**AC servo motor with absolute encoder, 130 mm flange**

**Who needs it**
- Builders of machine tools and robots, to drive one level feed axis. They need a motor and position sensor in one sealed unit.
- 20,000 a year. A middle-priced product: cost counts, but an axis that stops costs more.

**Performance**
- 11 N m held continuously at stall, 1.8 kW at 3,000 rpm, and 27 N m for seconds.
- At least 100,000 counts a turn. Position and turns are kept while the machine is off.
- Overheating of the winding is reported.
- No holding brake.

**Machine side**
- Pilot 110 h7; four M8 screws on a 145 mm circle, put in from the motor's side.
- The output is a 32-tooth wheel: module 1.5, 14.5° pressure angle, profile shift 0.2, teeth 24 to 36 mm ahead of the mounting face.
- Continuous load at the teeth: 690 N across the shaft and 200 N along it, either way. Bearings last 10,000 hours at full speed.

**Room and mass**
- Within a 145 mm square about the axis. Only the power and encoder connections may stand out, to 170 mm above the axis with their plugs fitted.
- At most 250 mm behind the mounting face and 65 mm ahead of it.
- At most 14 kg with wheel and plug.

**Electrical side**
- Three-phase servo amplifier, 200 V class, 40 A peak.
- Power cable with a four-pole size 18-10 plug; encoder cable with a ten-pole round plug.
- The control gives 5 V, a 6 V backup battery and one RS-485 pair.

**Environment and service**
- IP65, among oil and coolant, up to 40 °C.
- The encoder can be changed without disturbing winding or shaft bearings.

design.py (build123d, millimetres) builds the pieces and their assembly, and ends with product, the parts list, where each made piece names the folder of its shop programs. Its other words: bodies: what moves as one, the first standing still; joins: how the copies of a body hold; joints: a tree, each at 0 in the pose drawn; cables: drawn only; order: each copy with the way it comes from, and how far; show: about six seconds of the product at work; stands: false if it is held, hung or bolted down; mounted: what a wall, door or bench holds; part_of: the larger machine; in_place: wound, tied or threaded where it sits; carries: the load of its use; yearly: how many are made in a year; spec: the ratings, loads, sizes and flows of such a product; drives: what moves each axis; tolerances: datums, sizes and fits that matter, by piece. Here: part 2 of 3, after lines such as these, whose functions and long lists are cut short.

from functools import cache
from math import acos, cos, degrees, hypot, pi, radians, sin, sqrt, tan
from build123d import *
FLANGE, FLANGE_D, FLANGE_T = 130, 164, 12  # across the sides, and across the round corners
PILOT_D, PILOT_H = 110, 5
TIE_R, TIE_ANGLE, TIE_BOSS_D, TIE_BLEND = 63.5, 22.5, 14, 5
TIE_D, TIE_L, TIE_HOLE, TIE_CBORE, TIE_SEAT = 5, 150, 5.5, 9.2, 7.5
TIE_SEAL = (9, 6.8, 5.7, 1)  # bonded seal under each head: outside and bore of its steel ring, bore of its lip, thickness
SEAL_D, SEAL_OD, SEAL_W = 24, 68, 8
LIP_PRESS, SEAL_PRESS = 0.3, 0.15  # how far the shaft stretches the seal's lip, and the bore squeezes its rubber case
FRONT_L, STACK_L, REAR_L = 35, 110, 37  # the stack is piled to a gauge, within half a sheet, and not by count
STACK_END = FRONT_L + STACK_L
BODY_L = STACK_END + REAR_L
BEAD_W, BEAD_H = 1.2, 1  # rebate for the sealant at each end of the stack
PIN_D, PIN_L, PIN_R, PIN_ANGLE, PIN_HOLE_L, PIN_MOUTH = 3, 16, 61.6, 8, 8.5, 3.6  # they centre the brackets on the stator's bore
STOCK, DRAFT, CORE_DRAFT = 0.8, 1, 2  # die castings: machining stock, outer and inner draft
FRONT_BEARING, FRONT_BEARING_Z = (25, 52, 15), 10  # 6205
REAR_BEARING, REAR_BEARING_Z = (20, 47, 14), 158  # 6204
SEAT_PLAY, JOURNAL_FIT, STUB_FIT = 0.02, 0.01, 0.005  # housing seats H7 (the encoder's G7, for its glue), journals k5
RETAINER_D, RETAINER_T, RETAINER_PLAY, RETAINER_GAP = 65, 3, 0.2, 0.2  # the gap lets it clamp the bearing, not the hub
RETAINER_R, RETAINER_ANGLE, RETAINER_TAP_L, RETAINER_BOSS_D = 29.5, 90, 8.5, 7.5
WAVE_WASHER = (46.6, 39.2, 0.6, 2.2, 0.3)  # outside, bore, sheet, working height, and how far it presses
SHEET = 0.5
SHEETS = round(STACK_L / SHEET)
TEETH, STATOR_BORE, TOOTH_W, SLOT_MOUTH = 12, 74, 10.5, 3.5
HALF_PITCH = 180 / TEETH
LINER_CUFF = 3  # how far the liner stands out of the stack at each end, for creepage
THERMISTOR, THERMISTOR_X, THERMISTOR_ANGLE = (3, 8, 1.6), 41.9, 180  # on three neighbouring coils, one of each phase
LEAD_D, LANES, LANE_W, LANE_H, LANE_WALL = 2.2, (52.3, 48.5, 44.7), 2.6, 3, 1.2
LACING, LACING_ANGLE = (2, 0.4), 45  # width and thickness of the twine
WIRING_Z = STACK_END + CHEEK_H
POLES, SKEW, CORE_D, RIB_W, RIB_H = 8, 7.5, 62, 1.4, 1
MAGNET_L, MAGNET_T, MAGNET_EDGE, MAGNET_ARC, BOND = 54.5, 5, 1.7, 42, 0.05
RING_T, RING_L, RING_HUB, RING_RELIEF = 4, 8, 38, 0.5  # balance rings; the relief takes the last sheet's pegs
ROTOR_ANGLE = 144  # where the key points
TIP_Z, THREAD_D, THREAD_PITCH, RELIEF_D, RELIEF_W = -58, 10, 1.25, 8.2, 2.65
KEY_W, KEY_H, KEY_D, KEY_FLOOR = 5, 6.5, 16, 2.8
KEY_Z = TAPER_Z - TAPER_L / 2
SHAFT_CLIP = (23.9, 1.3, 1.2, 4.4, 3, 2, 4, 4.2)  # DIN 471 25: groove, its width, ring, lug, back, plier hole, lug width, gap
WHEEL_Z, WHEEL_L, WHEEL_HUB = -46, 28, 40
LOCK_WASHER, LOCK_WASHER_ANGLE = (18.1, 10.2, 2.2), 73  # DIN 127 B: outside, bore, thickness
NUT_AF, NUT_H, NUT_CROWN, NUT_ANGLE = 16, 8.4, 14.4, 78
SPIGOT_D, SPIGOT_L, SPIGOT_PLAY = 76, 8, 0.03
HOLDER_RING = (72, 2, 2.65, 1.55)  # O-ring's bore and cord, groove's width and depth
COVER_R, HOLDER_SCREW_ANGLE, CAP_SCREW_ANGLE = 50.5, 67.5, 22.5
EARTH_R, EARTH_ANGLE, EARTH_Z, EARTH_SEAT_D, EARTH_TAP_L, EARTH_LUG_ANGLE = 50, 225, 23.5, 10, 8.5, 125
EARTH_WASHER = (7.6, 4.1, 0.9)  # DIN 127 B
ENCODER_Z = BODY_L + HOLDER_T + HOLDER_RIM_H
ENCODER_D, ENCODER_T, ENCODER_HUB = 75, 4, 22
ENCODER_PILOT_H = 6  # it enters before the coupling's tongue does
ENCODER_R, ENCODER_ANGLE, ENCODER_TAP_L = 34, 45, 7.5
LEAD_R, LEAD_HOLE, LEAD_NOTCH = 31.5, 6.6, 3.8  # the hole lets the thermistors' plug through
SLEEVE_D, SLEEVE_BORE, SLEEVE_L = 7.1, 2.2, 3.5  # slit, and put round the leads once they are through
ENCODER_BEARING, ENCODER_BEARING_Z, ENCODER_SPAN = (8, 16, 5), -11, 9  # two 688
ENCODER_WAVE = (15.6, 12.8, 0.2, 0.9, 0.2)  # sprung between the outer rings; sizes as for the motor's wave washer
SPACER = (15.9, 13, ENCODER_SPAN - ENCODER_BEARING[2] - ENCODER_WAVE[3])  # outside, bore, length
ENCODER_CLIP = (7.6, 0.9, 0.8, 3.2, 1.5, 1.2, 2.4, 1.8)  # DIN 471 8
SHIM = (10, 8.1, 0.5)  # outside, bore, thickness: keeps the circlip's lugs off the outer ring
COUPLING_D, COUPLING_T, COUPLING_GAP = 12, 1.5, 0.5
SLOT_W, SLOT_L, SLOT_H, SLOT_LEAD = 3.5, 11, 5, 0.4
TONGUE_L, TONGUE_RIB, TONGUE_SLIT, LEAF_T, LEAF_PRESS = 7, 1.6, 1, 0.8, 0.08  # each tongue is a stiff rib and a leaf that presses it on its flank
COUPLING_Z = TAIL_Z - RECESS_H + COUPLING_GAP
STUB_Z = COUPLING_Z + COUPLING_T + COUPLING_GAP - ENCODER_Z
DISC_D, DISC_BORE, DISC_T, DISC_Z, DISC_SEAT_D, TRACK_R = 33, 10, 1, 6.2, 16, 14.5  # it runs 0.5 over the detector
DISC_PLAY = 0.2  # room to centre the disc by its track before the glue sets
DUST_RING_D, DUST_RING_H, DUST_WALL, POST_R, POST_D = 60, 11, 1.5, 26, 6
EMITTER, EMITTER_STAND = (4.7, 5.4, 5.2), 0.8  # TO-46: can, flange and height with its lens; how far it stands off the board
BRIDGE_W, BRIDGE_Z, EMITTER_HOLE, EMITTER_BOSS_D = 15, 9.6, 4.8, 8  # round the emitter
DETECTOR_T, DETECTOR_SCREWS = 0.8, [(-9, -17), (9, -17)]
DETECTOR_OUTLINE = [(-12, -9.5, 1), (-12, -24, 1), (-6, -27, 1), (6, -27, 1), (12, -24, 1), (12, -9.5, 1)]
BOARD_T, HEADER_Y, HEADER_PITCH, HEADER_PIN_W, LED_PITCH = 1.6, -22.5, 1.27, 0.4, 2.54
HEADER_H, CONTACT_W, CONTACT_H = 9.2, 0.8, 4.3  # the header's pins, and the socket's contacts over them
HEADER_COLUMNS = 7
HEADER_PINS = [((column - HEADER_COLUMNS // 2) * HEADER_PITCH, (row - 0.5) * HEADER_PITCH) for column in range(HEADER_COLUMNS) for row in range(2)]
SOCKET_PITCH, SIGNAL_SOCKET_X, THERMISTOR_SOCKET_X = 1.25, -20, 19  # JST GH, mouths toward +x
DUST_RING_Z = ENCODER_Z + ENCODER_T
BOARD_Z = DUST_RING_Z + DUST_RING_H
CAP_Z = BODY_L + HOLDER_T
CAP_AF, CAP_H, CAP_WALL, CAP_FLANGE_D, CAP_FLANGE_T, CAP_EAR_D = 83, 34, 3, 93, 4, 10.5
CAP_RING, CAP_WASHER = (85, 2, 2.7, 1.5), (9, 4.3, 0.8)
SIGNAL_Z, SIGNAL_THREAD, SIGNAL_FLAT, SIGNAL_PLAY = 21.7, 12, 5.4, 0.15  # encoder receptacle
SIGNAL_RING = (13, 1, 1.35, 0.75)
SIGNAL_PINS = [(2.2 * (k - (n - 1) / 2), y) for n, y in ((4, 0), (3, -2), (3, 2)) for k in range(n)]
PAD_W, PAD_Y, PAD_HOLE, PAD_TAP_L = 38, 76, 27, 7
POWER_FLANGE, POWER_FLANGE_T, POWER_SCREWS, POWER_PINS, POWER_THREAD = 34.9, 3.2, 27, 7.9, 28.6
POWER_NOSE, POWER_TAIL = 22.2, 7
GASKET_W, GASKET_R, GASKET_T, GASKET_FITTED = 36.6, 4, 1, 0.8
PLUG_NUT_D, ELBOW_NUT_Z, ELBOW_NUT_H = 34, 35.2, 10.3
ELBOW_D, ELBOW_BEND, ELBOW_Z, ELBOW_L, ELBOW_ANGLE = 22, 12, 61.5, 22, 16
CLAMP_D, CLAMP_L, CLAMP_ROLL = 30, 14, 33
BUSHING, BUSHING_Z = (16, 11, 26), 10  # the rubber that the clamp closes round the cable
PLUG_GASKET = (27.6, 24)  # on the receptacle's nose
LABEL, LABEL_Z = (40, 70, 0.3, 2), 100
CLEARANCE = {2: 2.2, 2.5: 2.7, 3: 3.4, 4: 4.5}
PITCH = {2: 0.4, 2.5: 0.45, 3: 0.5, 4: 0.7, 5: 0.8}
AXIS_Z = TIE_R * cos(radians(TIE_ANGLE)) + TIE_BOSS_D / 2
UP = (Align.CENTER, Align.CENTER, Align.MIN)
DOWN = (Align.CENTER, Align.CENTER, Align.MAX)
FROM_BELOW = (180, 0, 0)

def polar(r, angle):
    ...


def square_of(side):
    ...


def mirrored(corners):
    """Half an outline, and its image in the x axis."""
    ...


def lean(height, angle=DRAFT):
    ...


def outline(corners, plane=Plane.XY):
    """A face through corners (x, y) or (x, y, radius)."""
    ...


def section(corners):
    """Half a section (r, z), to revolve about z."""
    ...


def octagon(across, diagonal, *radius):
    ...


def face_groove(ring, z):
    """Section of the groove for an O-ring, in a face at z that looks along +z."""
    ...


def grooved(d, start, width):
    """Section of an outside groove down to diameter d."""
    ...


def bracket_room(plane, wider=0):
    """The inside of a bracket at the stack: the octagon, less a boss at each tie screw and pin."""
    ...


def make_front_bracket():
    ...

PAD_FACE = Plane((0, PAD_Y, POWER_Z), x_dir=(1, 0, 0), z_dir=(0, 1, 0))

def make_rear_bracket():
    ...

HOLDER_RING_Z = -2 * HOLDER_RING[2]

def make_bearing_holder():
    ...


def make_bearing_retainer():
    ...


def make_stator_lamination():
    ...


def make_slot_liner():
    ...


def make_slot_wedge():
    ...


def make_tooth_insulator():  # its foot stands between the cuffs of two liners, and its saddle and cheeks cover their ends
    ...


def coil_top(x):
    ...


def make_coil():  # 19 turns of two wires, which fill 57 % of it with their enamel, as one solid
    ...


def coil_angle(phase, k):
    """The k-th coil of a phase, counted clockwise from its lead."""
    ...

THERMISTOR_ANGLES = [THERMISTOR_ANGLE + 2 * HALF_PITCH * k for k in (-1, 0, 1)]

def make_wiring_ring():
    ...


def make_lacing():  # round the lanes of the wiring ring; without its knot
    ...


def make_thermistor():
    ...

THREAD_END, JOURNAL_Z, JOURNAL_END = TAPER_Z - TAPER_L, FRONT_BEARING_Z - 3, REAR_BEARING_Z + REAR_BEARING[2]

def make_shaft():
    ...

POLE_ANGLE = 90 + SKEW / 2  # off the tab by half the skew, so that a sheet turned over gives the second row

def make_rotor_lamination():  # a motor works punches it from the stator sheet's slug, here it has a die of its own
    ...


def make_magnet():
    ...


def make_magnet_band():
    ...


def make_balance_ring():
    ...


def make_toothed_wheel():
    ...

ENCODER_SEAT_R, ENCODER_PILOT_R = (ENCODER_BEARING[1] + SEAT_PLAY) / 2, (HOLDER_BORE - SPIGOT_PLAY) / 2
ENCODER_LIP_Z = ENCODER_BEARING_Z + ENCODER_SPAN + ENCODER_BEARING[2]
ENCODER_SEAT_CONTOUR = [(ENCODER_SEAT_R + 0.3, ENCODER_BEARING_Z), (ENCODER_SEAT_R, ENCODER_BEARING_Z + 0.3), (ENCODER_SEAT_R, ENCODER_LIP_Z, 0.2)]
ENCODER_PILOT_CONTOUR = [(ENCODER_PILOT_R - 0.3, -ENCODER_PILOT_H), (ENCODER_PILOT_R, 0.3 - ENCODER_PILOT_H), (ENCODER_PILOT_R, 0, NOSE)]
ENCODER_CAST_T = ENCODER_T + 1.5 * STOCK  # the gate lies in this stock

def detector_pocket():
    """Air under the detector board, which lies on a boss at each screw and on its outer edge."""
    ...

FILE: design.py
@cache
def encoder_housing_casting():
    nose, seat, pilot, top = ENCODER_BEARING_Z - STOCK, ENCODER_SEAT_R - STOCK, ENCODER_PILOT_R + STOCK, ENCODER_CAST_T
    with BuildPart() as casting:
        revolve(section([(6.8, top), (seat + 0.3, nose), (ENCODER_HUB / 2, nose), (ENCODER_HUB / 2 + 0.4, 0, 1), (28, 0, 0.8),
                         (28.5, -ENCODER_PILOT_H), (pilot - 0.2, -ENCODER_PILOT_H), (pilot, -STOCK, STOCK), (ENCODER_D / 2 - 0.2, -STOCK),
                         (ENCODER_D / 2, top)]), Axis.Z)
        with BuildSketch(Plane.XY.offset(-2 * STOCK)):  # open, so that the encoder lifts off past the thermistors' leads
            with PolarLocations(ENCODER_R + LEAD_NOTCH, 1, THERMISTOR_ANGLE):
                SlotCenterToCenter(2 * LEAD_NOTCH, LEAD_NOTCH)
        extrude(amount=top + 2 * STOCK, taper=DRAFT, mode=Mode.SUBTRACT)
        add(detector_pocket(), mode=Mode.SUBTRACT)
    return casting.part


def make_encoder_housing():
    with BuildPart() as housing:
        add(encoder_housing_casting())
        split(bisect_by=Plane.XY.offset(ENCODER_T), keep=Keep.BOTTOM)
        below = ENCODER_BEARING_Z - 2
        revolve(section([(0, below), (ENCODER_D, below), (ENCODER_D, 0), *ENCODER_PILOT_CONTOUR[::-1], (ENCODER_HUB, -ENCODER_PILOT_H),
                         (ENCODER_HUB, ENCODER_BEARING_Z), *ENCODER_SEAT_CONTOUR, (0, ENCODER_LIP_Z)]), Axis.Z, mode=Mode.SUBTRACT)
        with PolarLocations(ENCODER_R, 4, ENCODER_ANGLE):
            Hole(CLEARANCE[3] / 2)
        with PolarLocations(POST_R, 4, ENCODER_ANGLE):
            Hole(2.5 / 2)  # M2.5
        with Locations(*DETECTOR_SCREWS):
            Hole(2 / 2)  # M2
    return housing.part


STUB_R, DISC_SPIGOT_R, STUB_END = (ENCODER_BEARING[0] + STUB_FIT) / 2, (DISC_BORE - DISC_PLAY) / 2, DISC_Z + DISC_T + 1
STUB_BACK = [(DISC_SPIGOT_R - 0.3, STUB_END), (DISC_SPIGOT_R, STUB_END - 0.3), (DISC_SPIGOT_R, DISC_Z, 0.2), (DISC_SEAT_D / 2, DISC_Z)]
SHIM_Z = ENCODER_BEARING_Z - SHIM[2]
STUB_GROOVES = [(ENCODER_CLIP[0], z, ENCODER_CLIP[1]) for z in (SHIM_Z - ENCODER_CLIP[2], ENCODER_LIP_Z - ENCODER_CLIP[1])]  # for the circlip, and an undercut


def stub_front(stock=0):
    """The encoder shaft from its slotted end up to the collar, with stock on the ground journal."""
    return [(STUB_R - 0.3, STUB_Z), (STUB_R + stock, STUB_Z + 0.3 + stock), (STUB_R + stock, ENCODER_LIP_Z), (DISC_BORE / 2, ENCODER_LIP_Z),
            (DISC_BORE / 2, DISC_Z - 1.5, 0.2), (DISC_SEAT_D / 2, DISC_Z - 1.5)]


def make_encoder_shaft():
    with BuildPart() as shaft:
        revolve(section([(0, STUB_Z), *stub_front(), *STUB_BACK[::-1], (0, STUB_END)]), Axis.Z)
        for groove in STUB_GROOVES:
            revolve(grooved(*groove), Axis.Z, mode=Mode.SUBTRACT)
        half = SLOT_W / 2
        slot = mirrored([(STUB_Z, half + SLOT_LEAD), (STUB_Z + SLOT_LEAD, half), (STUB_Z + SLOT_H, half)])
        extrude(section([(x, z) for z, x in slot]), amount=DISC_SEAT_D, both=True, mode=Mode.SUBTRACT)
    return shaft.part


def make_encoder_spacer():
    with BuildPart() as spacer:
        outside, bore, length = SPACER
        Cylinder(outside / 2, length, align=UP)
        Hole(bore / 2)
    return spacer.part


def make_coupling():  # Oldham disc; a leaf on each tongue takes up the slot's play with about 10 N, so that the encoder has no backlash
    half, tip, foot = SLOT_W / 2, -SLOT_H, SLOT_W / 2 + 0.5
    leaf = TONGUE_RIB + TONGUE_SLIT - half
    rib = [(-half, 0, 0.3), (-half, tip + 0.6), (0.5 - half, tip), (TONGUE_RIB - half, tip), (TONGUE_RIB - half, 0, 0.4)]
    spring = [(leaf, 0, 0.4), (leaf, tip), (leaf + 0.5, tip), (half + LEAF_PRESS, tip + 0.6), (half + LEAF_PRESS, tip + 0.9), (leaf + LEAF_T, tip + 1.6), (leaf + LEAF_T, 0, 0.3)]
    with BuildPart() as tongue:
        extrude(outline([(-foot, COUPLING_T / 2), (-foot, 0), *rib, *spring, (foot, 0), (foot, COUPLING_T / 2)], Plane.YZ), amount=TONGUE_L / 2, both=True)
    with BuildPart() as coupling:
        Cylinder(COUPLING_D / 2, COUPLING_T, align=UP)
        with Locations(Pos(0, 0, 0), Pos(0, 0, COUPLING_T) * Rot(0, 0, 90) * Rot(*FROM_BELOW)):
            add(tongue.part)
    return coupling.part


def make_code_disc():
    with BuildPart() as disc:
        r = DISC_BORE / 2
        revolve(section([(r + 0.2, 0), (DISC_D / 2, 0), (DISC_D / 2, DISC_T), (r, DISC_T), (r, 0.2)]), Axis.Z)
    return disc.part


def bridge_sketch():
    """Top of the bridge that holds the emitter over the code track, with a window for the header."""
    with BuildSketch(Plane.XY.offset(BRIDGE_Z)) as bridge:
        with Locations((0, EMITTER_BOSS_D / 2 + 0.5 - TRACK_R)):
            RectangleRounded(BRIDGE_W, DUST_RING_D / 2, 2, align=(Align.CENTER, Align.MAX))
        Circle((DUST_RING_D - DUST_WALL) / 2, mode=Mode.INTERSECT)
        with Locations((0, HEADER_Y)):
            RectangleRounded(HEADER_COLUMNS * HEADER_PITCH + 1.6, 4, 0.6, mode=Mode.SUBTRACT)
    return bridge.sketch


def make_dust_ring():
    r, thin = DUST_RING_D / 2, lean(DUST_RING_H, 0.75)
    with BuildPart() as ring:
        revolve(section([(r, 0), (r - thin, DUST_RING_H), (r - thin - DUST_WALL, DUST_RING_H), (r - DUST_WALL, 0)]), Axis.Z)
        with PolarLocations(POST_R, 4, ENCODER_ANGLE):
            Cone(POST_D / 2, POST_D / 2 + thin, DUST_RING_H, align=UP)
            Cone(CLEARANCE[2.5] / 2 + thin, CLEARANCE[2.5] / 2, DUST_RING_H, align=UP, mode=Mode.SUBTRACT)
        extrude(bridge_sketch(), amount=-DUST_WALL)
        with Locations((0, -TRACK_R, BRIDGE_Z)):
            Cone(EMITTER_BOSS_D / 2 - 0.1, EMITTER_BOSS_D / 2, 3, align=DOWN)
            Hole(EMITTER_HOLE / 2)
    return ring.part


def make_detector_board():
    with BuildPart() as board:
        extrude(outline(DETECTOR_OUTLINE), amount=DETECTOR_T)
        with Locations(*DETECTOR_SCREWS):
            Hole(CLEARANCE[2] / 2)
    return board.part


def make_main_board():
    with BuildPart() as board:
        Cylinder(DUST_RING_D / 2, BOARD_T, align=UP)
        with PolarLocations(POST_R, 4, ENCODER_ANGLE):
            Hole(CLEARANCE[2.5] / 2)
        with Locations(*[(x, HEADER_Y + y) for x, y in HEADER_PINS]):
            Hole(0.7 / 2)
        with Locations((-LED_PITCH / 2, -TRACK_R), (LED_PITCH / 2, -TRACK_R)):
            Hole(0.7 / 2)
    return board.part


SIGNAL_FACE = Pos(0, CAP_AF / 2 - lean(SIGNAL_Z), SIGNAL_Z) * Rot(DRAFT - 90, 0, 0)


def signal_neck(play=0):
    """The encoder receptacle's neck, with the flat that keeps it from turning in the cap."""
    with BuildSketch() as neck:
        Circle(SIGNAL_THREAD / 2 + play)
        split(bisect_by=Plane.YZ.offset(SIGNAL_FLAT + play), keep=Keep.BOTTOM)
    return neck.sketch


def make_cap():
    inside = CAP_AF - 2 * CAP_WALL
    with BuildPart() as cap:
        extrude(outline(octagon(CAP_AF, CAP_AF, 2 * CAP_WALL)), amount=CAP_H, taper=DRAFT)
        fillet(cap.edges().group_by(Axis.Z)[-1], CAP_WALL + 1)
        Cone(CAP_FLANGE_D / 2, CAP_FLANGE_D / 2 - lean(CAP_FLANGE_T), CAP_FLANGE_T, align=UP)
        with BuildSketch():
            with PolarLocations(COVER_R - CAP_EAR_D / 2, 4, CAP_SCREW_ANGLE):
                SlotCenterToCenter(CAP_EAR_D, CAP_EAR_D)
        extrude(amount=CAP_FLANGE_T, taper=DRAFT)
        fillet(cap.faces().filter_by(Plane.XY).group_by(Axis.Z)[1][0].inner_wires()[0].edges(), 1)
        with BuildPart(mode=Mode.SUBTRACT) as room:
            extrude(outline(octagon(inside, inside, CAP_WALL)), amount=CAP_H - CAP_WALL, taper=DRAFT)
            fillet(room.edges().group_by(Axis.Z)[-1], 1.2)
        with PolarLocations(COVER_R, 4, CAP_SCREW_ANGLE):
            Cone(CLEARANCE[4] / 2, CLEARANCE[4] / 2 + lean(CAP_FLANGE_T), CAP_FLANGE_T, align=UP, mode=Mode.SUBTRACT)
        extrude(SIGNAL_FACE * signal_neck(SIGNAL_PLAY), amount=CAP_WALL + 1, both=True, mode=Mode.SUBTRACT)
    return cap.part


def make_power_gasket():
    with BuildPart() as gasket:
        with BuildSketch():
            RectangleRounded(GASKET_W, GASKET_W, GASKET_R)
            Circle(PAD_HOLE / 2, mode=Mode.SUBTRACT)
            with Locations(*square_of(POWER_SCREWS)):
                Circle(CLEARANCE[3] / 2, mode=Mode.SUBTRACT)
        extrude(amount=GASKET_T)
    return gasket.part


def make_rating_label():
    with BuildPart() as label:
        with BuildSketch():
            RectangleRounded(*LABEL[:2], LABEL[3])
        extrude(amount=LABEL[2])
    return label.part


# ---------------------------------------------------------------- bought parts

def make_cap_screw(d, length):
    """ISO 4762."""
    head, key = {3: (5.5, 2.5), 4: (7, 3), 5: (8.5, 4)}[d]
    with BuildPart() as screw:
        revolve(section([(0, -length), (0.38 * d, -length), (d / 2, 0.12 * d - length), (d / 2, 0), (head / 2, 0),
                         (head / 2, 0.9 * d), (0.45 * head, d), (0, d)]), Axis.Z)
        with BuildSketch(Plane.XY.offset(d)):
            RegularPolygon(key / 2, 6, major_radius=False)
        extrude(amount=-0.55 * d, mode=Mode.SUBTRACT)
    return screw.part


def make_pan_screw(d, length):
    """ISO 7045."""
    head, high = {2: (4, 1.6), 2.5: (5, 2.1), 3: (5.6, 2.4), 4: (8, 3.1)}[d]
    with BuildPart() as screw:
        revolve(section([(0, -length), (0.38 * d, -length), (d / 2, 0.12 * d - length), (d / 2, 0), (head / 2, 0),
                         (head / 2, high, 0.55 * high), (0, high)]), Axis.Z)
        with Locations((0, 0, high)):
            with PolarLocations(0, 2, 0, 180):
                Box(d, 0.2 * d, 0.55 * high, align=DOWN, mode=Mode.SUBTRACT)
    return screw.part


def make_washer(outside, bore, thick):
    with BuildPart() as washer:
        Cylinder(outside / 2, thick, align=UP)
        Hole(bore / 2)
    return washer.part


def make_nut(d, across, high, crown):
    corner, sunk = across / sqrt(3) + 0.05, 0.04 * d
    edge = lean(corner - crown / 2, 30)
    with BuildPart() as nut:
        revolve(section([(d / 2 + sunk, 0), (crown / 2, 0), (corner, edge), (corner, high - edge), (crown / 2, high),
                         (d / 2 + sunk, high), (d / 2, high - sunk), (d / 2, sunk)]), Axis.Z)
        with BuildSketch():
            RegularPolygon(across / 2, 6, major_radius=False)
        extrude(amount=high, mode=Mode.INTERSECT)
    return nut.part


def make_lock_washer(outside, bore, thick):
    with BuildPart() as washer:
        add(make_washer(outside, bore, thick))
        with Locations(Location((outside / 2, 0, thick / 2), (30, 0, 0))):
            Box(outside / 2, 0.5, 4 * thick, mode=Mode.SUBTRACT)
    return washer.part


def make_inner_ring(bore, outside, width):
    r, rim, edge, ball = bore / 2, bore / 2 + 0.16 * (outside - bore), width / 20, 0.145 * (outside - bore)
    with BuildPart() as ring:
        revolve(section([(r + edge, 0), (rim, 0), (rim, width), (r + edge, width), (r, width - edge), (r, edge)]), Axis.Z)
        with Locations((0, 0, width / 2)):
            Torus((bore + outside) / 4, ball + 0.02, mode=Mode.SUBTRACT)  # raceway
    return ring.part


def make_outer_ring(bore, outside, width):  # with its two seals, and the balls as one ring
    r, rim, lip, edge = outside / 2, outside / 2 - 0.14 * (outside - bore), bore / 2 + 0.17 * (outside - bore), width / 20
    side = [(lip, edge / 2), (rim, edge / 2), (rim, 0), (r - edge, 0), (r, edge)]
    with BuildPart() as ring:
        revolve(section([*side, *[(x, width - z) for x, z in side[::-1]]]), Axis.Z)
        with Locations((0, 0, width / 2)):
            Torus((bore + outside) / 4, 0.145 * (outside - bore))
    return ring.part


def make_oil_seal():
    r, rim, w = SEAL_D / 2, SEAL_OD / 2 + SEAL_PRESS, SEAL_W
    with BuildPart() as seal:
        case = [(rim - 1.8, 0.3), (rim - 1.5, 0), (rim - 0.5, 0), (rim, 0.6), (rim, w - 0.8), (rim - 0.6, w), (rim - 2.2, w), (rim - 2.2, 2.3)]
        lips = [(r + 2.4, 2.3), (r + 2, 3.4), (r + 2.4, 4.5), (r + 3.2, 4.9), (r + 3.2, 5.7), (r + 2.6, 6.2), (r + 2.8, 7), (r + 1.8, 7.4), (r - LIP_PRESS, 5.8),
                (r + 1.4, 2.3), (r + 1.4, 1.5), (r, 0.9), (r, 0.3)]
        revolve(section([*case, *lips]), Axis.Z)
    return seal.part


def make_o_ring(ring):
    with BuildPart() as o_ring:
        Torus((ring[0] + ring[1]) / 2, ring[1] / 2)
    return o_ring.part


def make_sealant_bead():
    with BuildPart() as bead:
        extrude(bracket_room(Plane.XY, BEAD_W), amount=BEAD_H)
        extrude(bracket_room(Plane.XY), amount=BEAD_H, mode=Mode.SUBTRACT)
    return bead.part


def make_seal_lip():
    _, outside, bore, thick = TIE_SEAL
    r, web, proud = bore / 2, outside / 2, 0.15
    with BuildPart() as lip:
        half = [(r, 0.3 * thick), (0.75 * r + 0.25 * web, -proud), ((r + web) / 2, -proud), (web, 0)]
        revolve(section([*half, *[(x, thick - z) for x, z in half[::-1]]]), Axis.Z)
    return lip.part


def make_lead_sleeve():  # its slit is shut, and left out
    with BuildPart() as sleeve:
        Cylinder(SLEEVE_D / 2, SLEEVE_L, align=UP)
        chamfer(sleeve.edges().group_by(Axis.Z)[0], 0.4)
        Hole(SLEEVE_BORE / 2)
    return sleeve.part


def make_wave_washer(outside, bore, thick, high, press):
    wave = (high + press - thick) / 2
    rims = [Edge.make_spline([(*polar(d / 2, a), wave + wave * cos(radians(3 * a))) for a in range(0, 360, 10)], periodic=True) for d in (bore, outside)]
    with BuildPart() as washer:
        extrude(Face.make_surface_from_curves(*rims), amount=thick, dir=(0, 0, 1))
    return washer.part


def make_circlip(groove, slot, thick, lug, back, hole, wide, gap):
    inner, across = groove / 2, (gap + wide) / 2
    with BuildPart() as ring:
        with BuildSketch():
            with Locations((0, 0.2 * back)):
                Circle(inner + 0.8 * back)
            with Locations((-across, -0.6 * inner), (across, -0.6 * inner)):
                Rectangle(wide, inner + lug, align=(Align.CENTER, Align.MAX))
            Circle(inner + lug, mode=Mode.INTERSECT)
            Circle(inner, mode=Mode.SUBTRACT)
            Rectangle(gap, inner + 2 * lug, align=(Align.CENTER, Align.MAX), mode=Mode.SUBTRACT)
            down = sqrt((inner + lug - hole) ** 2 - across**2)
            with Locations((-across, -down), (across, -down)):
                Circle(hole / 2, mode=Mode.SUBTRACT)
        extrude(amount=thick)
    return ring.part


def make_spring_pin():
    with BuildPart() as pin:
        with Locations((0, 0, -PIN_L / 2)):
            Cylinder(PIN_D / 2, PIN_L)
            chamfer(pin.edges().filter_by(GeomType.CIRCLE), 0.6, 0.3)
            Cylinder(PIN_D / 2 - 0.6, PIN_L, mode=Mode.SUBTRACT)
        with Locations((0, -PIN_D / 2, -PIN_L / 2)):
            Box(0.36, PIN_D, PIN_L, mode=Mode.SUBTRACT)
    return pin.part


def make_woodruff_key():
    with BuildPart() as key:
        Cylinder(KEY_D / 2, KEY_W, rotation=(90, 0, 0))
        split(bisect_by=Plane.YZ.offset(KEY_H - KEY_D / 2), keep=Keep.BOTTOM)
    return key.part


def make_emitter():
    can, flange, high = EMITTER
    with BuildPart() as led:
        revolve(section([(0, 0), (flange / 2, 0), (flange / 2, 0.3), (can / 2, 0.3), (can / 2, high - 1.2, 0.3), (2, high - 1.2), (2, high, 1.1), (0, high)]), Axis.Z)
        with Locations((-LED_PITCH / 2, 0), (LED_PITCH / 2, 0)):
            Cylinder(0.22, EMITTER_STAND + BOARD_T + 1, align=DOWN)
    return led.part


def make_pin_strip(high, opening):
    """The plastic of the header, or of its socket."""
    with BuildPart() as strip:
        with BuildSketch():
            Rectangle(HEADER_COLUMNS * HEADER_PITCH, 3.4)
            with Locations(*HEADER_PINS):
                Rectangle(opening, opening, mode=Mode.SUBTRACT)
        extrude(amount=high)
    return strip.part


def make_header_pin():
    with BuildPart() as pin:
        Box(HEADER_PIN_W, HEADER_PIN_W, HEADER_H, align=UP)
    return pin.part


def make_socket_contact():
    with BuildPart() as contact:
        Box(CONTACT_W, CONTACT_W, CONTACT_H, align=UP)
        Box(HEADER_PIN_W, HEADER_PIN_W, CONTACT_H - 0.3, align=UP, mode=Mode.SUBTRACT)
        with Locations((0, 0, CONTACT_H)):
            Box(HEADER_PIN_W, HEADER_PIN_W, 2.3, align=UP)
    return contact.part


SOCKET_H, SOCKET_MOUTH, PLUG_END = 4.25, 2.45, 5


def make_socket(ways):
    """JST GH side entry, mouth toward +x."""
    with BuildPart() as socket:
        with Locations((SOCKET_MOUTH, 0, 0)):
            Box(4.05, ways * SOCKET_PITCH + 3.25, SOCKET_H, align=(Align.MAX, Align.CENTER, Align.MIN))
        with Locations((SOCKET_MOUTH, 0, SOCKET_H / 2)):
            Box(3.2, ways * SOCKET_PITCH + 1.3, 2.9, align=(Align.MAX, Align.CENTER, Align.CENTER), mode=Mode.SUBTRACT)
    return socket.part


def make_plug(ways):
    with BuildPart() as plug:
        with Locations((PLUG_END, 0, SOCKET_H / 2)):
            Box(PLUG_END - SOCKET_MOUTH + 3.2, ways * SOCKET_PITCH + 1.25, 2.85, align=(Align.MAX, Align.CENTER, Align.CENTER))
    return plug.part


SIGNAL_TAIL, SIGNAL_CUP = 6.5, 2.5


def make_signal_shell():
    with BuildPart() as shell:
        revolve(section([(0, 0), (8.5, 0), (8.5, 2), (7, 2), (7, 7), (6.3, 7), (6.3, 9), (7, 9), (7, 12), (6.5, 12.5), (5.5, 12.5), (5.5, 3), (0, 3)]), Axis.Z)
        extrude(signal_neck(), amount=SIGNAL_TAIL, dir=(0, 0, -1))
        Hole(4.8)
        revolve(face_groove(SIGNAL_RING, SIGNAL_RING[3]), Axis.Z, mode=Mode.SUBTRACT)
    return shell.part


def make_signal_insert():
    with BuildPart() as insert:
        with Locations((0, 0, -SIGNAL_TAIL)):
            Cylinder(4.8, SIGNAL_TAIL + 3, align=UP)
        with Locations(*[(x, y, -SIGNAL_TAIL - SIGNAL_CUP) for x, y in SIGNAL_PINS]):
            Cylinder(0.45, SIGNAL_TAIL + SIGNAL_CUP + 9, align=UP)
    return insert.part


POWER_INSERT_R, POWER_FLOOR = 11, 8


def make_power_shell():
    r = POWER_THREAD / 2
    with BuildPart() as shell:
        with BuildSketch():
            RectangleRounded(POWER_FLANGE, POWER_FLANGE, 4)
            with Locations(*square_of(POWER_SCREWS)):
                Circle(1.6, mode=Mode.SUBTRACT)
        extrude(amount=POWER_FLANGE_T)
        revolve(section([(0, -POWER_TAIL), (12.3, -POWER_TAIL), (12.3, 1), (r, 1), (r, POWER_NOSE - 0.8), (r - 0.8, POWER_NOSE), (0, POWER_NOSE)]), Axis.Z)
        Hole(POWER_INSERT_R)
        with Locations((0, 0, POWER_FLOOR)):
            Cylinder(12.1, POWER_NOSE, align=UP, mode=Mode.SUBTRACT)
    return shell.part


def make_power_insert():
    with BuildPart() as insert:
        with Locations((0, 0, -POWER_TAIL)):
            Cylinder(POWER_INSERT_R, POWER_TAIL + POWER_FLOOR, align=UP)
        with Locations(*square_of(POWER_PINS)):
            Hole(1.9)
    return insert.part


def make_power_contact():
    with BuildPart() as contact:
        revolve(section([(0, -POWER_TAIL), (1.9, -POWER_TAIL), (1.9, POWER_FLOOR), (1.2, POWER_FLOOR), (1.2, POWER_NOSE - 2, 1), (0, POWER_NOSE - 2)]), Axis.Z)
    return contact.part


def make_plug_insert():
    with BuildPart() as insert:
        with Locations((0, 0, POWER_FLOOR)):
            Cylinder(POWER_INSERT_R - 0.5, POWER_NOSE, align=UP)
            with Locations(*square_of(POWER_PINS)):
                Cylinder(1.25, POWER_NOSE - POWER_FLOOR, align=UP, mode=Mode.SUBTRACT)
    return insert.part

def make_plug_barrel():
    bore, top, shoulder = POWER_INSERT_R - 0.5, ELBOW_NUT_Z + 5, POWER_NOSE + GASKET_FITTED
    with BuildPart() as barrel:
        revolve(section([(bore, POWER_FLOOR), (12, POWER_FLOOR), (12, shoulder), (14.2, shoulder), (14.2, POWER_NOSE + 2), (12.7, POWER_NOSE + 2),
                         (12.7, top), (bore, top)]), Axis.Z)
    return barrel.part


def make_coupling_nut():
    r, thread, low, top = PLUG_NUT_D / 2, POWER_THREAD / 2, 7.5, POWER_NOSE + 5
    with BuildPart() as nut:
        revolve(section([(thread, low), (r - 1.2, low), (r - 1.2, low + 7), (r, low + 8), (r, top - 1), (r - 1, top), (12.8, top),
                         (12.8, POWER_NOSE + 2), (thread, POWER_NOSE + 2)]), Axis.Z)
        with PolarLocations(r + 0.2, 24):
            Cylinder(0.8, top, align=UP, mode=Mode.SUBTRACT)  # flutes
    return nut.part


def make_elbow_nut():
    r, top = PLUG_NUT_D / 2, ELBOW_NUT_Z + ELBOW_NUT_H
    with BuildPart() as nut:
        revolve(section([(12.7, ELBOW_NUT_Z), (r - 2, ELBOW_NUT_Z), (r, ELBOW_NUT_Z + 1.2), (r, top - 1), (r - 1, top), (ELBOW_D / 2, top),
                         (ELBOW_D / 2, top - 2), (12.7, top - 2)]), Axis.Z)
        with PolarLocations(r - 0.8, 2, 90):
            Box(2, r, 2 * top, align=(Align.MIN, Align.CENTER, Align.MIN), mode=Mode.SUBTRACT)  # spanner flats
    return nut.part


def make_elbow():
    foot = ELBOW_NUT_Z + 5
    with BuildPart() as elbow:
        with BuildLine(Plane.XZ):
            FilletPolyline((0, foot), (0, ELBOW_Z), (ELBOW_L + 10, ELBOW_Z), radius=ELBOW_BEND)
        with BuildSketch(Plane.XY.offset(foot)):
            Circle(ELBOW_D / 2)
            Circle(ELBOW_D / 2 - 2, mode=Mode.SUBTRACT)
        sweep()
        revolve(section([(ELBOW_D / 2 - 1, foot), (12.6, foot), (12.6, ELBOW_NUT_Z + ELBOW_NUT_H - 2), (ELBOW_D / 2 - 1, ELBOW_NUT_Z + ELBOW_NUT_H - 2)]), Axis.Z)
    return elbow.part


def make_cable_clamp():
    r, ear = CLAMP_D / 2, CLAMP_D / 2 - 2
    with BuildPart() as clamp:
        revolve(section([(ELBOW_D / 2, 0), (r - 1, 0), (r, 1), (r, CLAMP_L - 2), (r - 2, CLAMP_L), (10, CLAMP_L), (10, CLAMP_L + 8), (8, CLAMP_L + 8),
                         (8, 10), (ELBOW_D / 2, 10)]), Axis.Z)
        with BuildSketch(Plane.XZ):  # the saddle's ears and screws
            with Locations((-ear, CLAMP_L + 4.5), (ear, CLAMP_L + 4.5)):
                RectangleRounded(8, 7, 1.5)
        extrude(amount=3, both=True)
        with Locations(*[Pos(x, 3, CLAMP_L + 4.5) * Rot(-90, 0, 0) for x in (-ear - 1, ear + 1)]):
            add(make_pan_screw(3, 6))
    return clamp.part


LUG_D, LUG_HOLE, LUG_T, LUG_BORE, LUG_BARREL = 8, 4.3, 0.8, 2.3, (7, 12)  # DIN 46234 4-2.5, without a sleeve for the winding's heat
LUG_R = LUG_BORE / 2 + LUG_T


def make_earth_terminal():
    with BuildPart() as terminal:
        with BuildSketch():
            Circle(LUG_D / 2)
            Rectangle(LUG_BARREL[0] + 0.6, 3.4, align=(Align.MIN, Align.CENTER))
            Circle(LUG_HOLE / 2, mode=Mode.SUBTRACT)
        extrude(amount=LUG_T)
        with BuildSketch(Plane.YZ.offset(LUG_BARREL[0])):
            with Locations((0, LUG_R)):
                Circle(LUG_R)
                Circle(LUG_BORE / 2, mode=Mode.SUBTRACT)
        extrude(amount=LUG_BARREL[1] - LUG_BARREL[0])
    return terminal.part


# ---------------------------------------------------------------- places

MOTOR = Location((0, 0, AXIS_Z), (-90, 0, 180))
FLIP = Rot(*FROM_BELOW)


def at(z, angle=0, r=0):
    """A place at z behind the mounting face, r from the axis toward angle."""
    return MOTOR * Rot(0, 0, angle) * Pos(r, 0, z)


def around(z, r, count, first=0):
    return [at(z, first + 360 * k / count, r) for k in range(count)]


def on_rotor(z, angle=0, r=0):
    return at(z, ROTOR_ANGLE + angle, r)


def in_groove(ring):
    """How far an O-ring's middle lies under the face that is grooved for it."""
    return ring[3] / 2


GASKET = at(STACK_END) * PAD_FACE.location
POWER = GASKET * Pos(0, 0, GASKET_FITTED)
ELBOW = POWER * Rot(0, 0, ELBOW_ANGLE - 90)
CLAMP = ELBOW * Pos(ELBOW_L, 0, ELBOW_Z) * Rot(0, 90, 0) * Rot(0, 0, 90 + CLAMP_ROLL)
SIGNAL = at(CAP_Z) * SIGNAL_FACE
EARTH = at(STACK_END + EARTH_Z, EARTH_ANGLE, EARTH_R) * Rot(0, 0, EARTH_LUG_ANGLE - EARTH_ANGLE) * FLIP
SENSORS = [at(coil_top(THERMISTOR_X), angle, THERMISTOR_X) * Rot(0, -HALF_PITCH, 0) for angle in THERMISTOR_ANGLES]
SLEEVE = at(BODY_L - SPIGOT_L + 0.3, THERMISTOR_ANGLE, LEAD_R)
SIGNAL_SOCKET, THERMISTOR_SOCKET = at(BOARD_Z + BOARD_T, 0, SIGNAL_SOCKET_X), at(BOARD_Z + BOARD_T, 0, THERMISTOR_SOCKET_X)
POLE_ANGLES = [[POLE_ANGLE + (row - 1) * SKEW + 360 * k / POLES for k in range(POLES)] for row in range(2)]

if __name__ == "__main__":
    stator_sheet, rotor_sheet, liner, insulator, coil, magnet = make_stator_lamination(), make_rotor_lamination(), make_slot_liner(), make_tooth_insulator(), make_coil(), make_magnet()
    ring, pin, bead, contact, washer = make_balance_ring(), make_spring_pin(), make_sealant_bead(), make_power_contact(), make_washer(*CAP_WASHER)
    small_inner, small_outer, header_pin, socket_contact = make_inner_ring(*ENCODER_BEARING), make_outer_ring(*ENCODER_BEARING), make_header_pin(), make_socket_contact()
    tie_screw, retainer_screw, holder_screw, cap_screw = make_cap_screw(TIE_D, TIE_L), make_cap_screw(3, 10), make_cap_screw(4, 14), make_cap_screw(4, 10)
    encoder_screw, receptacle_screw, board_screw, detector_screw = make_cap_screw(3, 10), make_pan_screw(3, 10), make_pan_screw(2.5, 16), make_pan_screw(2, 4)
    wedge, lacing, thermistor, seal_ring, seal_lip = make_slot_wedge(), make_lacing(), make_thermistor(), make_washer(*TIE_SEAL[:2], TIE_SEAL[3]), make_seal_lip()
    small_bearings = [at(ENCODER_Z + ENCODER_BEARING_Z + k * ENCODER_SPAN) for k in range(2)]
    tie_seals = around(TIE_SEAT - TIE_SEAL[3], TIE_R, 4, TIE_ANGLE)
    assembly = Compound(children=[
        at(0) * make_front_bracket(),  # Front bracket-1
        at(STACK_END) * make_rear_bracket(),  # Rear bracket-1
        *[at(FRONT_L + k * SHEET) * stator_sheet for k in range(SHEETS)],  # Stator lamination
        *[place * liner for place in around(FRONT_L - LINER_CUFF, 0, TEETH, HALF_PITCH)],  # Slot liner
        *[place * wedge for place in around(FRONT_L - LINER_CUFF, 0, TEETH, HALF_PITCH)],  # Slot wedge
        *[place * FLIP * insulator for place in around(FRONT_L, 0, TEETH)],  # Tooth insulator
        *[place * insulator for place in around(STACK_END, 0, TEETH)],  # Tooth insulator
        *[place * coil for place in around(FRONT_L, 0, TEETH)],  # Coil
        *[place * thermistor for place in SENSORS],  # Thermistor
        at(WIRING_Z) * make_wiring_ring(),  # Wiring ring-1
        *[place * lacing for place in around(WIRING_Z, 0, 4, LACING_ANGLE)],  # Lacing
        *[place * pin for z in (FRONT_L, STACK_END) for place in around(z + PIN_L / 2, PIN_R, 2, PIN_ANGLE)],  # Spring pin
        *[at(z) * bead for z in (FRONT_L - BEAD_H, STACK_END)],  # Sealant bead
        *[place * seal_ring for place in tie_seals],  # Tie seal ring
        *[place * seal_lip for place in tie_seals],  # Tie seal lip
        *[place * FLIP * tie_screw for place in tie_seals],  # Tie screw
        at(-PILOT_H) * make_oil_seal(),  # Oil seal-1
        at(FRONT_BEARING_Z) * make_inner_ring(*FRONT_BEARING),  # Front bearing inner ring-1
        at(FRONT_BEARING_Z) * make_outer_ring(*FRONT_BEARING),  # Front bearing outer ring-1
        at(FRONT_BEARING_Z - RETAINER_T) * make_bearing_retainer(),  # Bearing retainer-1
        *[place * FLIP * retainer_screw for place in around(FRONT_BEARING_Z - RETAINER_T, RETAINER_R, 3, RETAINER_ANGLE)],  # Retainer screw
        at(REAR_BEARING_Z) * make_inner_ring(*REAR_BEARING),  # Rear bearing inner ring-1
        at(REAR_BEARING_Z) * make_outer_ring(*REAR_BEARING),  # Rear bearing outer ring-1
        at(JOURNAL_END - WAVE_WASHER[4] / 2) * make_wave_washer(*WAVE_WASHER),  # Wave washer-1
        at(BODY_L) * make_bearing_holder(),  # Bearing holder-1
        at(BODY_L + HOLDER_RING_Z + HOLDER_RING[2] / 2) * make_o_ring(HOLDER_RING),  # Holder O-ring-1
        *[place * holder_screw for place in around(CAP_Z, COVER_R, 4, HOLDER_SCREW_ANGLE)],  # Holder screw
        on_rotor(0) * make_shaft(),  # Shaft-1
        *[on_rotor(FRONT_L + (k + 1) * SHEET) * Rot(0, 180, 0) * rotor_sheet for k in range(SHEETS // 2)],  # Rotor lamination
        *[on_rotor(FRONT_L + k * SHEET) * rotor_sheet for k in range(SHEETS // 2, SHEETS)],  # Rotor lamination
        *[on_rotor(FRONT_L + (row + 0.5) * STACK_L / 2 - MAGNET_L / 2, angle) * magnet for row in range(2) for angle in POLE_ANGLES[row]],  # Magnet
        on_rotor(FRONT_L - RING_T / 2) * make_magnet_band(),  # Magnet band-1
        on_rotor(FRONT_L) * FLIP * ring,  # Balance ring-1
        on_rotor(STACK_END) * ring,  # Balance ring-2
        on_rotor(FRONT_BEARING_Z - SHAFT_CLIP[2]) * make_circlip(*SHAFT_CLIP),  # Shaft circlip-1
        on_rotor(KEY_Z, 0, KEY_FLOOR + KEY_D / 2) * make_woodruff_key(),  # Woodruff key-1
        on_rotor(WHEEL_Z) * make_toothed_wheel(),  # Toothed wheel-1
        at(WHEEL_Z, LOCK_WASHER_ANGLE) * FLIP * make_lock_washer(*LOCK_WASHER),  # Lock washer-1
        at(WHEEL_Z - LOCK_WASHER[2], NUT_ANGLE) * FLIP * make_nut(THREAD_D, NUT_AF, NUT_H, NUT_CROWN),  # Shaft nut-1
        on_rotor(COUPLING_Z) * make_coupling(),  # Coupling-1
        at(ENCODER_Z) * make_encoder_housing(),  # Encoder housing-1
        *[place * small_inner for place in small_bearings],  # Encoder bearing inner ring
        *[place * small_outer for place in small_bearings],  # Encoder bearing outer ring
        small_bearings[1] * Pos(0, 0, -SPACER[2]) * make_encoder_spacer(),  # Encoder spacer-1
        small_bearings[0] * Pos(0, 0, ENCODER_BEARING[2] - ENCODER_WAVE[4] / 2) * make_wave_washer(*ENCODER_WAVE),  # Encoder wave washer-1
        on_rotor(ENCODER_Z) * make_encoder_shaft(),  # Encoder shaft-1
        on_rotor(ENCODER_Z + SHIM_Z) * make_washer(*SHIM),  # Encoder shim-1
        on_rotor(ENCODER_Z + SHIM_Z - ENCODER_CLIP[2]) * make_circlip(*ENCODER_CLIP),  # Encoder circlip-1
        on_rotor(ENCODER_Z + DISC_Z) * make_code_disc(),  # Code disc-1
        at(DUST_RING_Z) * make_detector_board(),  # Detector board-1
        *[at(DUST_RING_Z + DETECTOR_T) * Pos(*p) * detector_screw for p in DETECTOR_SCREWS],  # Detector screw
        at(DUST_RING_Z + DETECTOR_T) * Pos(0, HEADER_Y) * make_pin_strip(2.5, HEADER_PIN_W),  # Board header-1
        *[at(DUST_RING_Z + DETECTOR_T) * Pos(x, HEADER_Y + y) * header_pin for x, y in HEADER_PINS],  # Board header pin
        at(DUST_RING_Z) * make_dust_ring(),  # Dust ring-1
        at(BOARD_Z - EMITTER_STAND) * Pos(0, -TRACK_R) * FLIP * make_emitter(),  # Emitter-1
        at(BOARD_Z) * make_main_board(),  # Main board-1
        at(BOARD_Z - CONTACT_H) * Pos(0, HEADER_Y) * make_pin_strip(CONTACT_H, CONTACT_W),  # Board socket-1
        *[at(BOARD_Z - CONTACT_H) * Pos(x, HEADER_Y + y) * socket_contact for x, y in HEADER_PINS],  # Board socket contact
        *[place * board_screw for place in around(BOARD_Z + BOARD_T, POST_R, 4, ENCODER_ANGLE)],  # Board screw
        *[place * encoder_screw for place in around(DUST_RING_Z, ENCODER_R, 4, ENCODER_ANGLE)],  # Encoder screw
        SLEEVE * make_lead_sleeve(),  # Lead sleeve-1
        SIGNAL_SOCKET * make_socket(6),  # Signal socket-1
        SIGNAL_SOCKET * make_plug(6),  # Signal plug-1
        THERMISTOR_SOCKET * make_socket(2),  # Thermistor socket-1
        THERMISTOR_SOCKET * make_plug(2),  # Thermistor plug-1
        at(CAP_Z) * make_cap(),  # Cap-1
        at(CAP_Z - in_groove(CAP_RING)) * make_o_ring(CAP_RING),  # Cap O-ring-1
        *[place * washer for place in around(CAP_Z + CAP_FLANGE_T, COVER_R, 4, CAP_SCREW_ANGLE)],  # Cap washer
        *[place * cap_screw for place in around(CAP_Z + CAP_FLANGE_T + CAP_WASHER[2], COVER_R, 4, CAP_SCREW_ANGLE)],  # Cap screw
        SIGNAL * make_signal_shell(),  # Encoder receptacle-1
        SIGNAL * Pos(0, 0, in_groove(SIGNAL_RING)) * make_o_ring(SIGNAL_RING),  # Receptacle O-ring-1
        SIGNAL * make_signal_insert(),  # Encoder receptacle insert-1
        SIGNAL * Pos(0, 0, -CAP_WALL) * FLIP * make_nut(SIGNAL_THREAD, 14.5, 2.5, 14.4),  # Encoder receptacle nut-1
        EARTH * make_earth_terminal(),  # Earth terminal-1
        EARTH * Pos(0, 0, LUG_T) * make_lock_washer(*EARTH_WASHER),  # Earth washer-1
        EARTH * Pos(0, 0, LUG_T + EARTH_WASHER[2]) * make_pan_screw(4, 8),  # Earth screw-1
        GASKET * Pos(0, 0, (GASKET_FITTED - GASKET_T) / 2) * make_power_gasket(),  # Power gasket-1
        POWER * make_power_shell(),  # Power receptacle-1
        POWER * make_power_insert(),  # Power receptacle insert-1
        *[POWER * Pos(*p) * contact for p in square_of(POWER_PINS)],  # Power contact
        *[POWER * Pos(*p, POWER_FLANGE_T) * receptacle_screw for p in square_of(POWER_SCREWS)],  # Receptacle screw
        POWER * make_plug_barrel(),  # Plug barrel-1
        POWER * make_plug_insert(),  # Plug insert-1
        POWER * Pos(0, 0, POWER_NOSE + (GASKET_FITTED - GASKET_T) / 2) * make_washer(*PLUG_GASKET, GASKET_T),  # Plug gasket-1
        POWER * make_coupling_nut(),  # Plug coupling nut-1
        POWER * make_elbow_nut(),  # Plug elbow nut-1
        ELBOW * make_elbow(),  # Plug elbow-1
        CLAMP * make_cable_clamp(),  # Plug cable clamp-1
        CLAMP * Pos(0, 0, BUSHING_Z) * make_washer(*BUSHING),  # Plug bushing-1
        at(LABEL_Z) * Pos(0, FLANGE / 2) * Rot(-90, 0, 0) * make_rating_label(),  # Rating label-1
    ])


# ---------------------------------------------------------------- wiring

def point(place, position=(0, 0, 0), heading=(0, 0, 1)):
    """A point of a cable's way, given in the frame of place."""
    here = (place * Pos(*position)).position
    way = ((place * Pos(Vector(position) + Vector(heading))).position - here).normalized()
    return ["stator", [round(v, 2) for v in here], [round(v, 3) for v in way]]


def cable(d, colour, *points):
    return {"d": d, "finish": f"{colour} plastic", "through": list(points)}


def laid(first, spots, last):
    """A smooth way from one point of a cable to another, through spots (angle, radius, z)."""
    (start, leaving), (end, arriving) = (map(Vector, stop[1:]) for stop in (first, last))
    curve = Spline(start, *[at(z, angle, r).position for angle, r, z in spots], end, tangents=(leaving, arriving), tangent_scalars=(1, 1))
    steps = round(curve.length / 4)
    return [point(Pos(), curve @ (k / steps), curve % (k / steps)) for k in range(steps + 1)]


PHASE_COLOURS, CLOCKWISE = ("red", "white", "black"), (0, -1, 0)
LANE_Z, LEAD_BEND, TAIL_Y, STAR_X = WIRING_Z + LANE_WALL + LEAD_D / 2 + 0.05, 8, 2, 42.5

# Each power lead has slack to draw its crimped contact 15 out of the pad, and lies in the closed room behind the wiring ring's wall
PHASE_LOOPS = [[(90, 55, 163), (83, 48, 165.5), (63, 51.5, 163.5)], [(90, 53.5, 169.5), (78, 44, 166), (64, 47.5, 164)], [(96, 59, 168), (86, 42.5, 169.5), (65, 44, 165)]]
EARTH_LOOP = [(99, 55.5, 163), (125, 50, 167), (151, 56, 165.5), (180, 56, 165.5)]


def in_lane(phase, angle):
    return point(at(LANE_Z, angle, LANES[phase]), heading=CLOCKWISE)


def ramp(phase, k, side):
    """Through a window of the wiring ring at 45 degrees: down to a coil's start (side 1), or up from its finish (side -1)."""
    r, top = LANES[phase], coil_top(LANES[phase])
    run, rise = polar(LEAD_BEND, 45)
    straight = LANE_Z - top - (LEAD_BEND - rise)
    spots = [(TAIL_Y, top, 1), (TAIL_Y + straight, top + straight, 1), (TAIL_Y + straight + run, LANE_Z, 0)]
    return [point(at(z, coil_angle(phase, k) + side * degrees(along / r), r), heading=(0, -1, -side * slope)) for along, z, slope in spots][::-side]


def along_lane(phase, start, k):
    """From an angle on to the k-th coil of a phase."""
    return [*[in_lane(phase, angle) for angle in range(round(start), round(coil_angle(phase, k)) + 20, -15)], *ramp(phase, k, 1)]


def jumper(phase, k):
    """From the k-th coil of a phase to its next one, three teeth on."""
    return cable(LEAD_D, PHASE_COLOURS[phase], *ramp(phase, k, -1), *along_lane(phase, coil_angle(phase, k) - 2 * HALF_PITCH, k + 1))


def star_link(phase):
    """Under the wiring ring, from the last coil of a phase to that of the next one."""
    here, there = (at(coil_top(STAR_X), coil_angle(p, 3), STAR_X) for p in (phase, phase + 1))
    return cable(LEAD_D, "yellow", *laid(point(here, (0, -TAIL_Y, 0), (0, -2, 1)), [], point(there, (0, TAIL_Y, 0), (0, -2, -1))))


def power_contact(pin):
    """The crimp barrel of a contact; pin A is 0."""
    return point(POWER, (*square_of(POWER_PINS)[-pin], -POWER_TAIL), (0, 0, -1))


def phase_lead(phase):
    laced = LACING_ANGLE + 3
    return cable(LEAD_D, PHASE_COLOURS[phase], *laid(power_contact(phase), PHASE_LOOPS[phase], in_lane(phase, laced)), *along_lane(phase, laced - 15, 0))


def earth_lead():
    mouth, barrel = (point(EARTH, (x, 0, LUG_R), (-1, 0, 0)) for x in (LUG_BARREL[1] + LEAD_BEND, LUG_BARREL[1]))
    return cable(LEAD_D, "green", *laid(power_contact(3), EARTH_LOOP, mouth), barrel)


def thermistor_link(k):
    here, there = (point(SENSORS[k + n], (0, (0.5 - n) * THERMISTOR[1], THERMISTOR[2] / 2), (0, 1, 0)) for n in range(2))
    return cable(0.8, "yellow", *laid(here, [], there))


def thermistor_lead(side):
    """Through the wall's notch, the holder and the encoder housing, and half round the dust ring, which is the slack to lift both off."""
    y, rise, bend, level, height = side * SOCKET_PITCH / 2, ENCODER_R - 0.8, 4, DUST_RING_Z + 5, BOARD_Z + BOARD_T + SOCKET_H / 2
    inside = [(THERMISTOR_ANGLE + side * angle, r, WIRING_Z + z) for angle, r, z in ((27, 41.5, 6), (11, 42, 10), (3, 35.5, 11.5))]
    outside = [(THERMISTOR_ANGLE + angle, ENCODER_R, level - y) for angle in (15, 40, 65, 90, 115, 140, 165)]
    sleeve = [point(SLEEVE, (0, y, z)) for z in (-0.5, SLEEVE_L)]
    notch = [point(at(z, THERMISTOR_ANGLE, rise), (0, y, 0)) for z in (ENCODER_Z - ENCODER_PILOT_H, DUST_RING_Z - 1)]
    edge, over = point(at(height - bend), (ENCODER_R, y, 0)), point(at(height), (ENCODER_R - bend, y, 0), (-1, 0, 0))
    plug = point(THERMISTOR_SOCKET, (PLUG_END, y, SOCKET_H / 2), (-1, 0, 0))
    return cable(0.8, "white", *laid(point(SENSORS[1 + side], (0, 0, THERMISTOR[2])), inside, sleeve[0]), sleeve[1], notch[0], *laid(notch[1], outside, edge), over, plug)


def signal_lead(way, pin, colour):
    """With a loop over the board, so that the cap lifts far enough to pull the plug."""
    offset, over = (way - 2.5) * SOCKET_PITCH, at(BOARD_Z + 7)
    return cable(0.9, colour, point(SIGNAL, (*SIGNAL_PINS[pin], -SIGNAL_TAIL - SIGNAL_CUP), (0, 0, -1)),
                 point(over, (5 - offset, 14, 0), (0.6, -1, 0)), point(over, (11 - offset, 0, 0), (0, -1, 0)), point(over, (2, offset - 10, 0), (-1, 0, 0)),
                 point(SIGNAL_SOCKET, (PLUG_END, offset, SOCKET_H / 2), (-1, 0, 0)))


# ---------------------------------------------------------------- product

def copies(name, count):
    return [f"{name}-{k + 1}" for k in range(count)]


def one(*names):
    return [f"{name}-1" for name in names]


def put(names, way, travel):
    return {"put": [names] if isinstance(names, str) else names, "from": way, "travel": travel}


def made(folder, material, finish, **more):
    return {"folder": folder, "material": material, "finish": finish, **more}


def bought(name, material, finish, grams, **more):
    return {"bought": name, "material": material, "finish": finish, "grams": grams, **more}


def thread(male, d, pitch, start, end):
    return [{"male": male, "d": d, "pitch": pitch, "from": [0, 0, start], "to": [0, 0, end]}]


def outward(angle):
    return point(at(0, angle), heading=(1, 0, 0))[2]


FRONT, REAR, ABOVE = [0, -1, 0], [0, 1, 0], [0, 0, 1]
STATOR_SHEETS, ROTOR_SHEETS = copies("Stator lamination", SHEETS), copies("Rotor lamination", SHEETS)
LINERS, INSULATORS, COILS, MAGNETS = copies("Slot liner", TEETH), copies("Tooth insulator", 2 * TEETH), copies("Coil", TEETH), copies("Magnet", 2 * POLES)
WEDGES, THERMISTORS, LACINGS = copies("Slot wedge", TEETH), copies("Thermistor", 3), copies("Lacing", 4)
PACKS = {"front pack": ROTOR_SHEETS[:SHEETS // 2], "rear pack": ROTOR_SHEETS[SHEETS // 2:]}
PLUG_PARTS = one("Plug barrel", "Plug insert", "Plug gasket", "Plug coupling nut", "Plug elbow nut", "Plug elbow", "Plug cable clamp", "Plug bushing")
RECEPTACLE = "waterproof power receptacle MIL-DTL-5015 class R, 18-10P, IP67, 4 crimp pins, 500 V 23 A"
PLUG = "waterproof elbow plug MIL-DTL-5015 class R, 18-10S, IP67, with gasket, cable clamp and bushing, 4 sockets, 500 V 23 A"
BONDED_SEAL = "bonded seal M5, 5.7 x 9 x 1, nitrile"
SIGNAL_RECEPTACLE = "round encoder receptacle, 10 pins, 30 V 1 A, IP67, with nut M12 x 1"
HEADER, HEADER_PARTS = "stacking pin header 2 x 7, pitch 1.27, 9.2 high, surface mount, 1 A", ["Board header-1", *copies("Board header pin", len(HEADER_PINS))]
SOCKET, SOCKET_PARTS = "board socket 2 x 7, pitch 1.27, 4.3 high, 1 A", ["Board socket-1", *copies("Board socket contact", len(HEADER_PINS))]

product = {
    "name": "AC servo motor with absolute encoder, 130 mm flange, 1.8 kW",
    "yearly": 20000,
    "pieces": {
        "Front bracket": made("front_bracket", "aluminium A380", "aluminium"),
        "Rear bracket": made("rear_bracket", "aluminium A380", "black paint", inside="aluminium"),
        "Bearing holder": made("bearing_holder", "aluminium A380", "black paint", inside="aluminium"),
        "Bearing retainer": made("bearing_retainer", "mild steel S235", "zinc steel"),
        "Stator lamination": made("stator_lamination", "electrical steel M400-50A", "black paint"),  # only the outside of the welded stack is painted
        "Slot liner": made("slot_liner", "PET film with aramid paper, class F", "#efe9d8 plastic"),
        "Slot wedge": made("slot_wedge", "PPS-GF40", "#d9cfae plastic"),
        "Tooth insulator": made("tooth_insulator", "PPS-GF40", "#d9cfae plastic"),
        "Wiring ring": made("wiring_ring", "PPS-GF40", "#d9cfae plastic"),
        "Shaft": made("shaft", "steel C45", "bright steel"),
        "Rotor lamination": made("rotor_lamination", "electrical steel M400-50A", "steel"),
        "Balance ring": made("balance_ring", "brass C360", "brass"),
        "Toothed wheel": made("toothed_wheel", "steel C45", "steel"),
        "Coupling": made("coupling", "PPS-GF40", "black plastic", flexible=True),  # its tongues slide in PFPE grease, which doesn't fog the optics
        "Encoder housing": made("encoder_housing", "aluminium A380", "aluminium"),
        "Encoder shaft": made("encoder_shaft", "stainless steel 303", "stainless steel"),
        "Encoder spacer": made("encoder_spacer", "stainless steel 303", "stainless steel"),
        "Dust ring": made("dust_ring", "PBT-GF30 V0", "black plastic"),
        "Detector board": made("detector_board", "FR4", "green plastic"),
        "Main board": made("main_board", "FR4", "green plastic"),
        "Cap": made("cap", "PBT-GF30 V0", "#c8201e plastic"),
        "Power gasket": made("power_gasket", "rubber NBR", "black rubber"),
        "Rating label": made("rating_label", "PET", "#d8d8d0 plastic"),
        "Coil": bought("enamelled copper winding wire 2 x 1.06 mm, class F, 19 turns, 200 V 11 A", "copper", "copper", 85),
        "Lacing": bought("flat braided polyester lacing twine 2 x 0.4, class F", "polyester twine", "#efe9d8 plastic", 0.04, flexible=True),
        "Magnet": bought("sintered NdFeB arc magnet N38SH, 23.5 x 5 x 54.5", "neodymium", "nickel", 38),
        "Magnet band": bought("glass fibre and epoxy banding tape 0.3 mm", "glass fibre", "#c9c08a plastic", 14),
        "Thermistor": bought("PTC thermistor of a triplet DIN 44082, 150 C, sleeved for 2.5 kV, with leads", "epoxy", "blue plastic", 0.3),
        "Lead sleeve": bought("slit silicone grommet plug 7.1 x 3.5, bore 2.2, 200 C", "silicone", "white rubber", 0.15),
        "Front bearing inner ring": {"bought": "BEARING 6205"},
        "Front bearing outer ring": {"bought": "BEARING 6205"},
        "Rear bearing inner ring": {"bought": "BEARING 6204"},
        "Rear bearing outer ring": {"bought": "BEARING 6204"},
        "Encoder bearing inner ring": {"bought": "BEARING 688"},
        "Encoder bearing outer ring": {"bought": "BEARING 688"},
        "Oil seal": bought("rotary shaft seal 24 x 68 x 8, type AS, nbr", "rubber NBR", "black rubber", 38),  # a size made for such motors: it also covers the retainer screws
        "Sealant bead": bought("oil-resistant RTV silicone flange sealant", "silicone", "grey rubber", 0.6),
        "Tie seal ring": bought(BONDED_SEAL, "zinc steel", "zinc steel", 0.2),
        "Tie seal lip": bought(BONDED_SEAL, "rubber NBR", "black rubber", 0.01),
        "Holder O-ring": {"bought": "ORING 72x2", "material": "rubber NBR"},
        "Cap O-ring": {"bought": "ORING 85x2", "material": "rubber NBR"},
        "Receptacle O-ring": {"bought": "ORING 13x1", "material": "rubber NBR"},
        "Wave washer": bought("wave spring washer for bearing 6204, 46.6 x 39.2 x 0.6, free height 3.4, 90 N at 2.2", "spring steel", "bright steel", 2.3, flexible=True),
        "Encoder wave washer": bought("wave spring washer for bearing 625, 15.6 x 12.8 x 0.2, 20 N", "spring steel", "bright steel", 0.1, flexible=True),
        "Shaft circlip": bought("shaft circlip DIN 471 25 x 1.2, groove 23.9 x 1.3", "spring steel", "blackened spring steel", 1.8),
        "Encoder circlip": bought("shaft circlip DIN 471 8 x 0.8, groove 7.6 x 0.9", "spring steel", "blackened spring steel", 0.2, flexible=True),
        "Encoder shim": bought("shim ring 8 x 10 x 0.5", "stainless steel 304", "stainless steel", 0.1),
        "Spring pin": bought("slotted spring pin ISO 8752 3 x 16, heavy duty, 6.32 kN", "spring steel", "oiled spring steel", 0.55),
        "Woodruff key": bought("Woodruff key DIN 6888 5 x 6.5", "steel C45", "bright steel", 3),
        "Lock washer": bought("spring lock washer M10, DIN 127 B, 10.2 x 18.1 x 2.2", "zinc steel", "zinc steel", 2.6),
        "Shaft nut": {"bought": "ISO4032 M10x1.25", "finish": "nickel"},
        "Tie screw": bought(f"extra long socket cap screw M{TIE_D} x {TIE_L}, class 12.9", "alloy steel 42CrMo4", "blackened steel", 25,
                            threads=thread(True, TIE_D, PITCH[TIE_D], -TIE_L, 22 - TIE_L)),
        "Retainer screw": {"bought": "ISO4762 M3x10", "finish": "blackened steel"},
        "Holder screw": {"bought": "ISO4762 M4x14", "finish": "blackened steel"},
        "Cap screw": {"bought": "ISO4762 M4x10", "finish": "blackened steel"},
        "Cap washer": {"bought": "ISO7089 M4"},
        "Encoder screw": {"bought": "ISO4762 M3x10"},
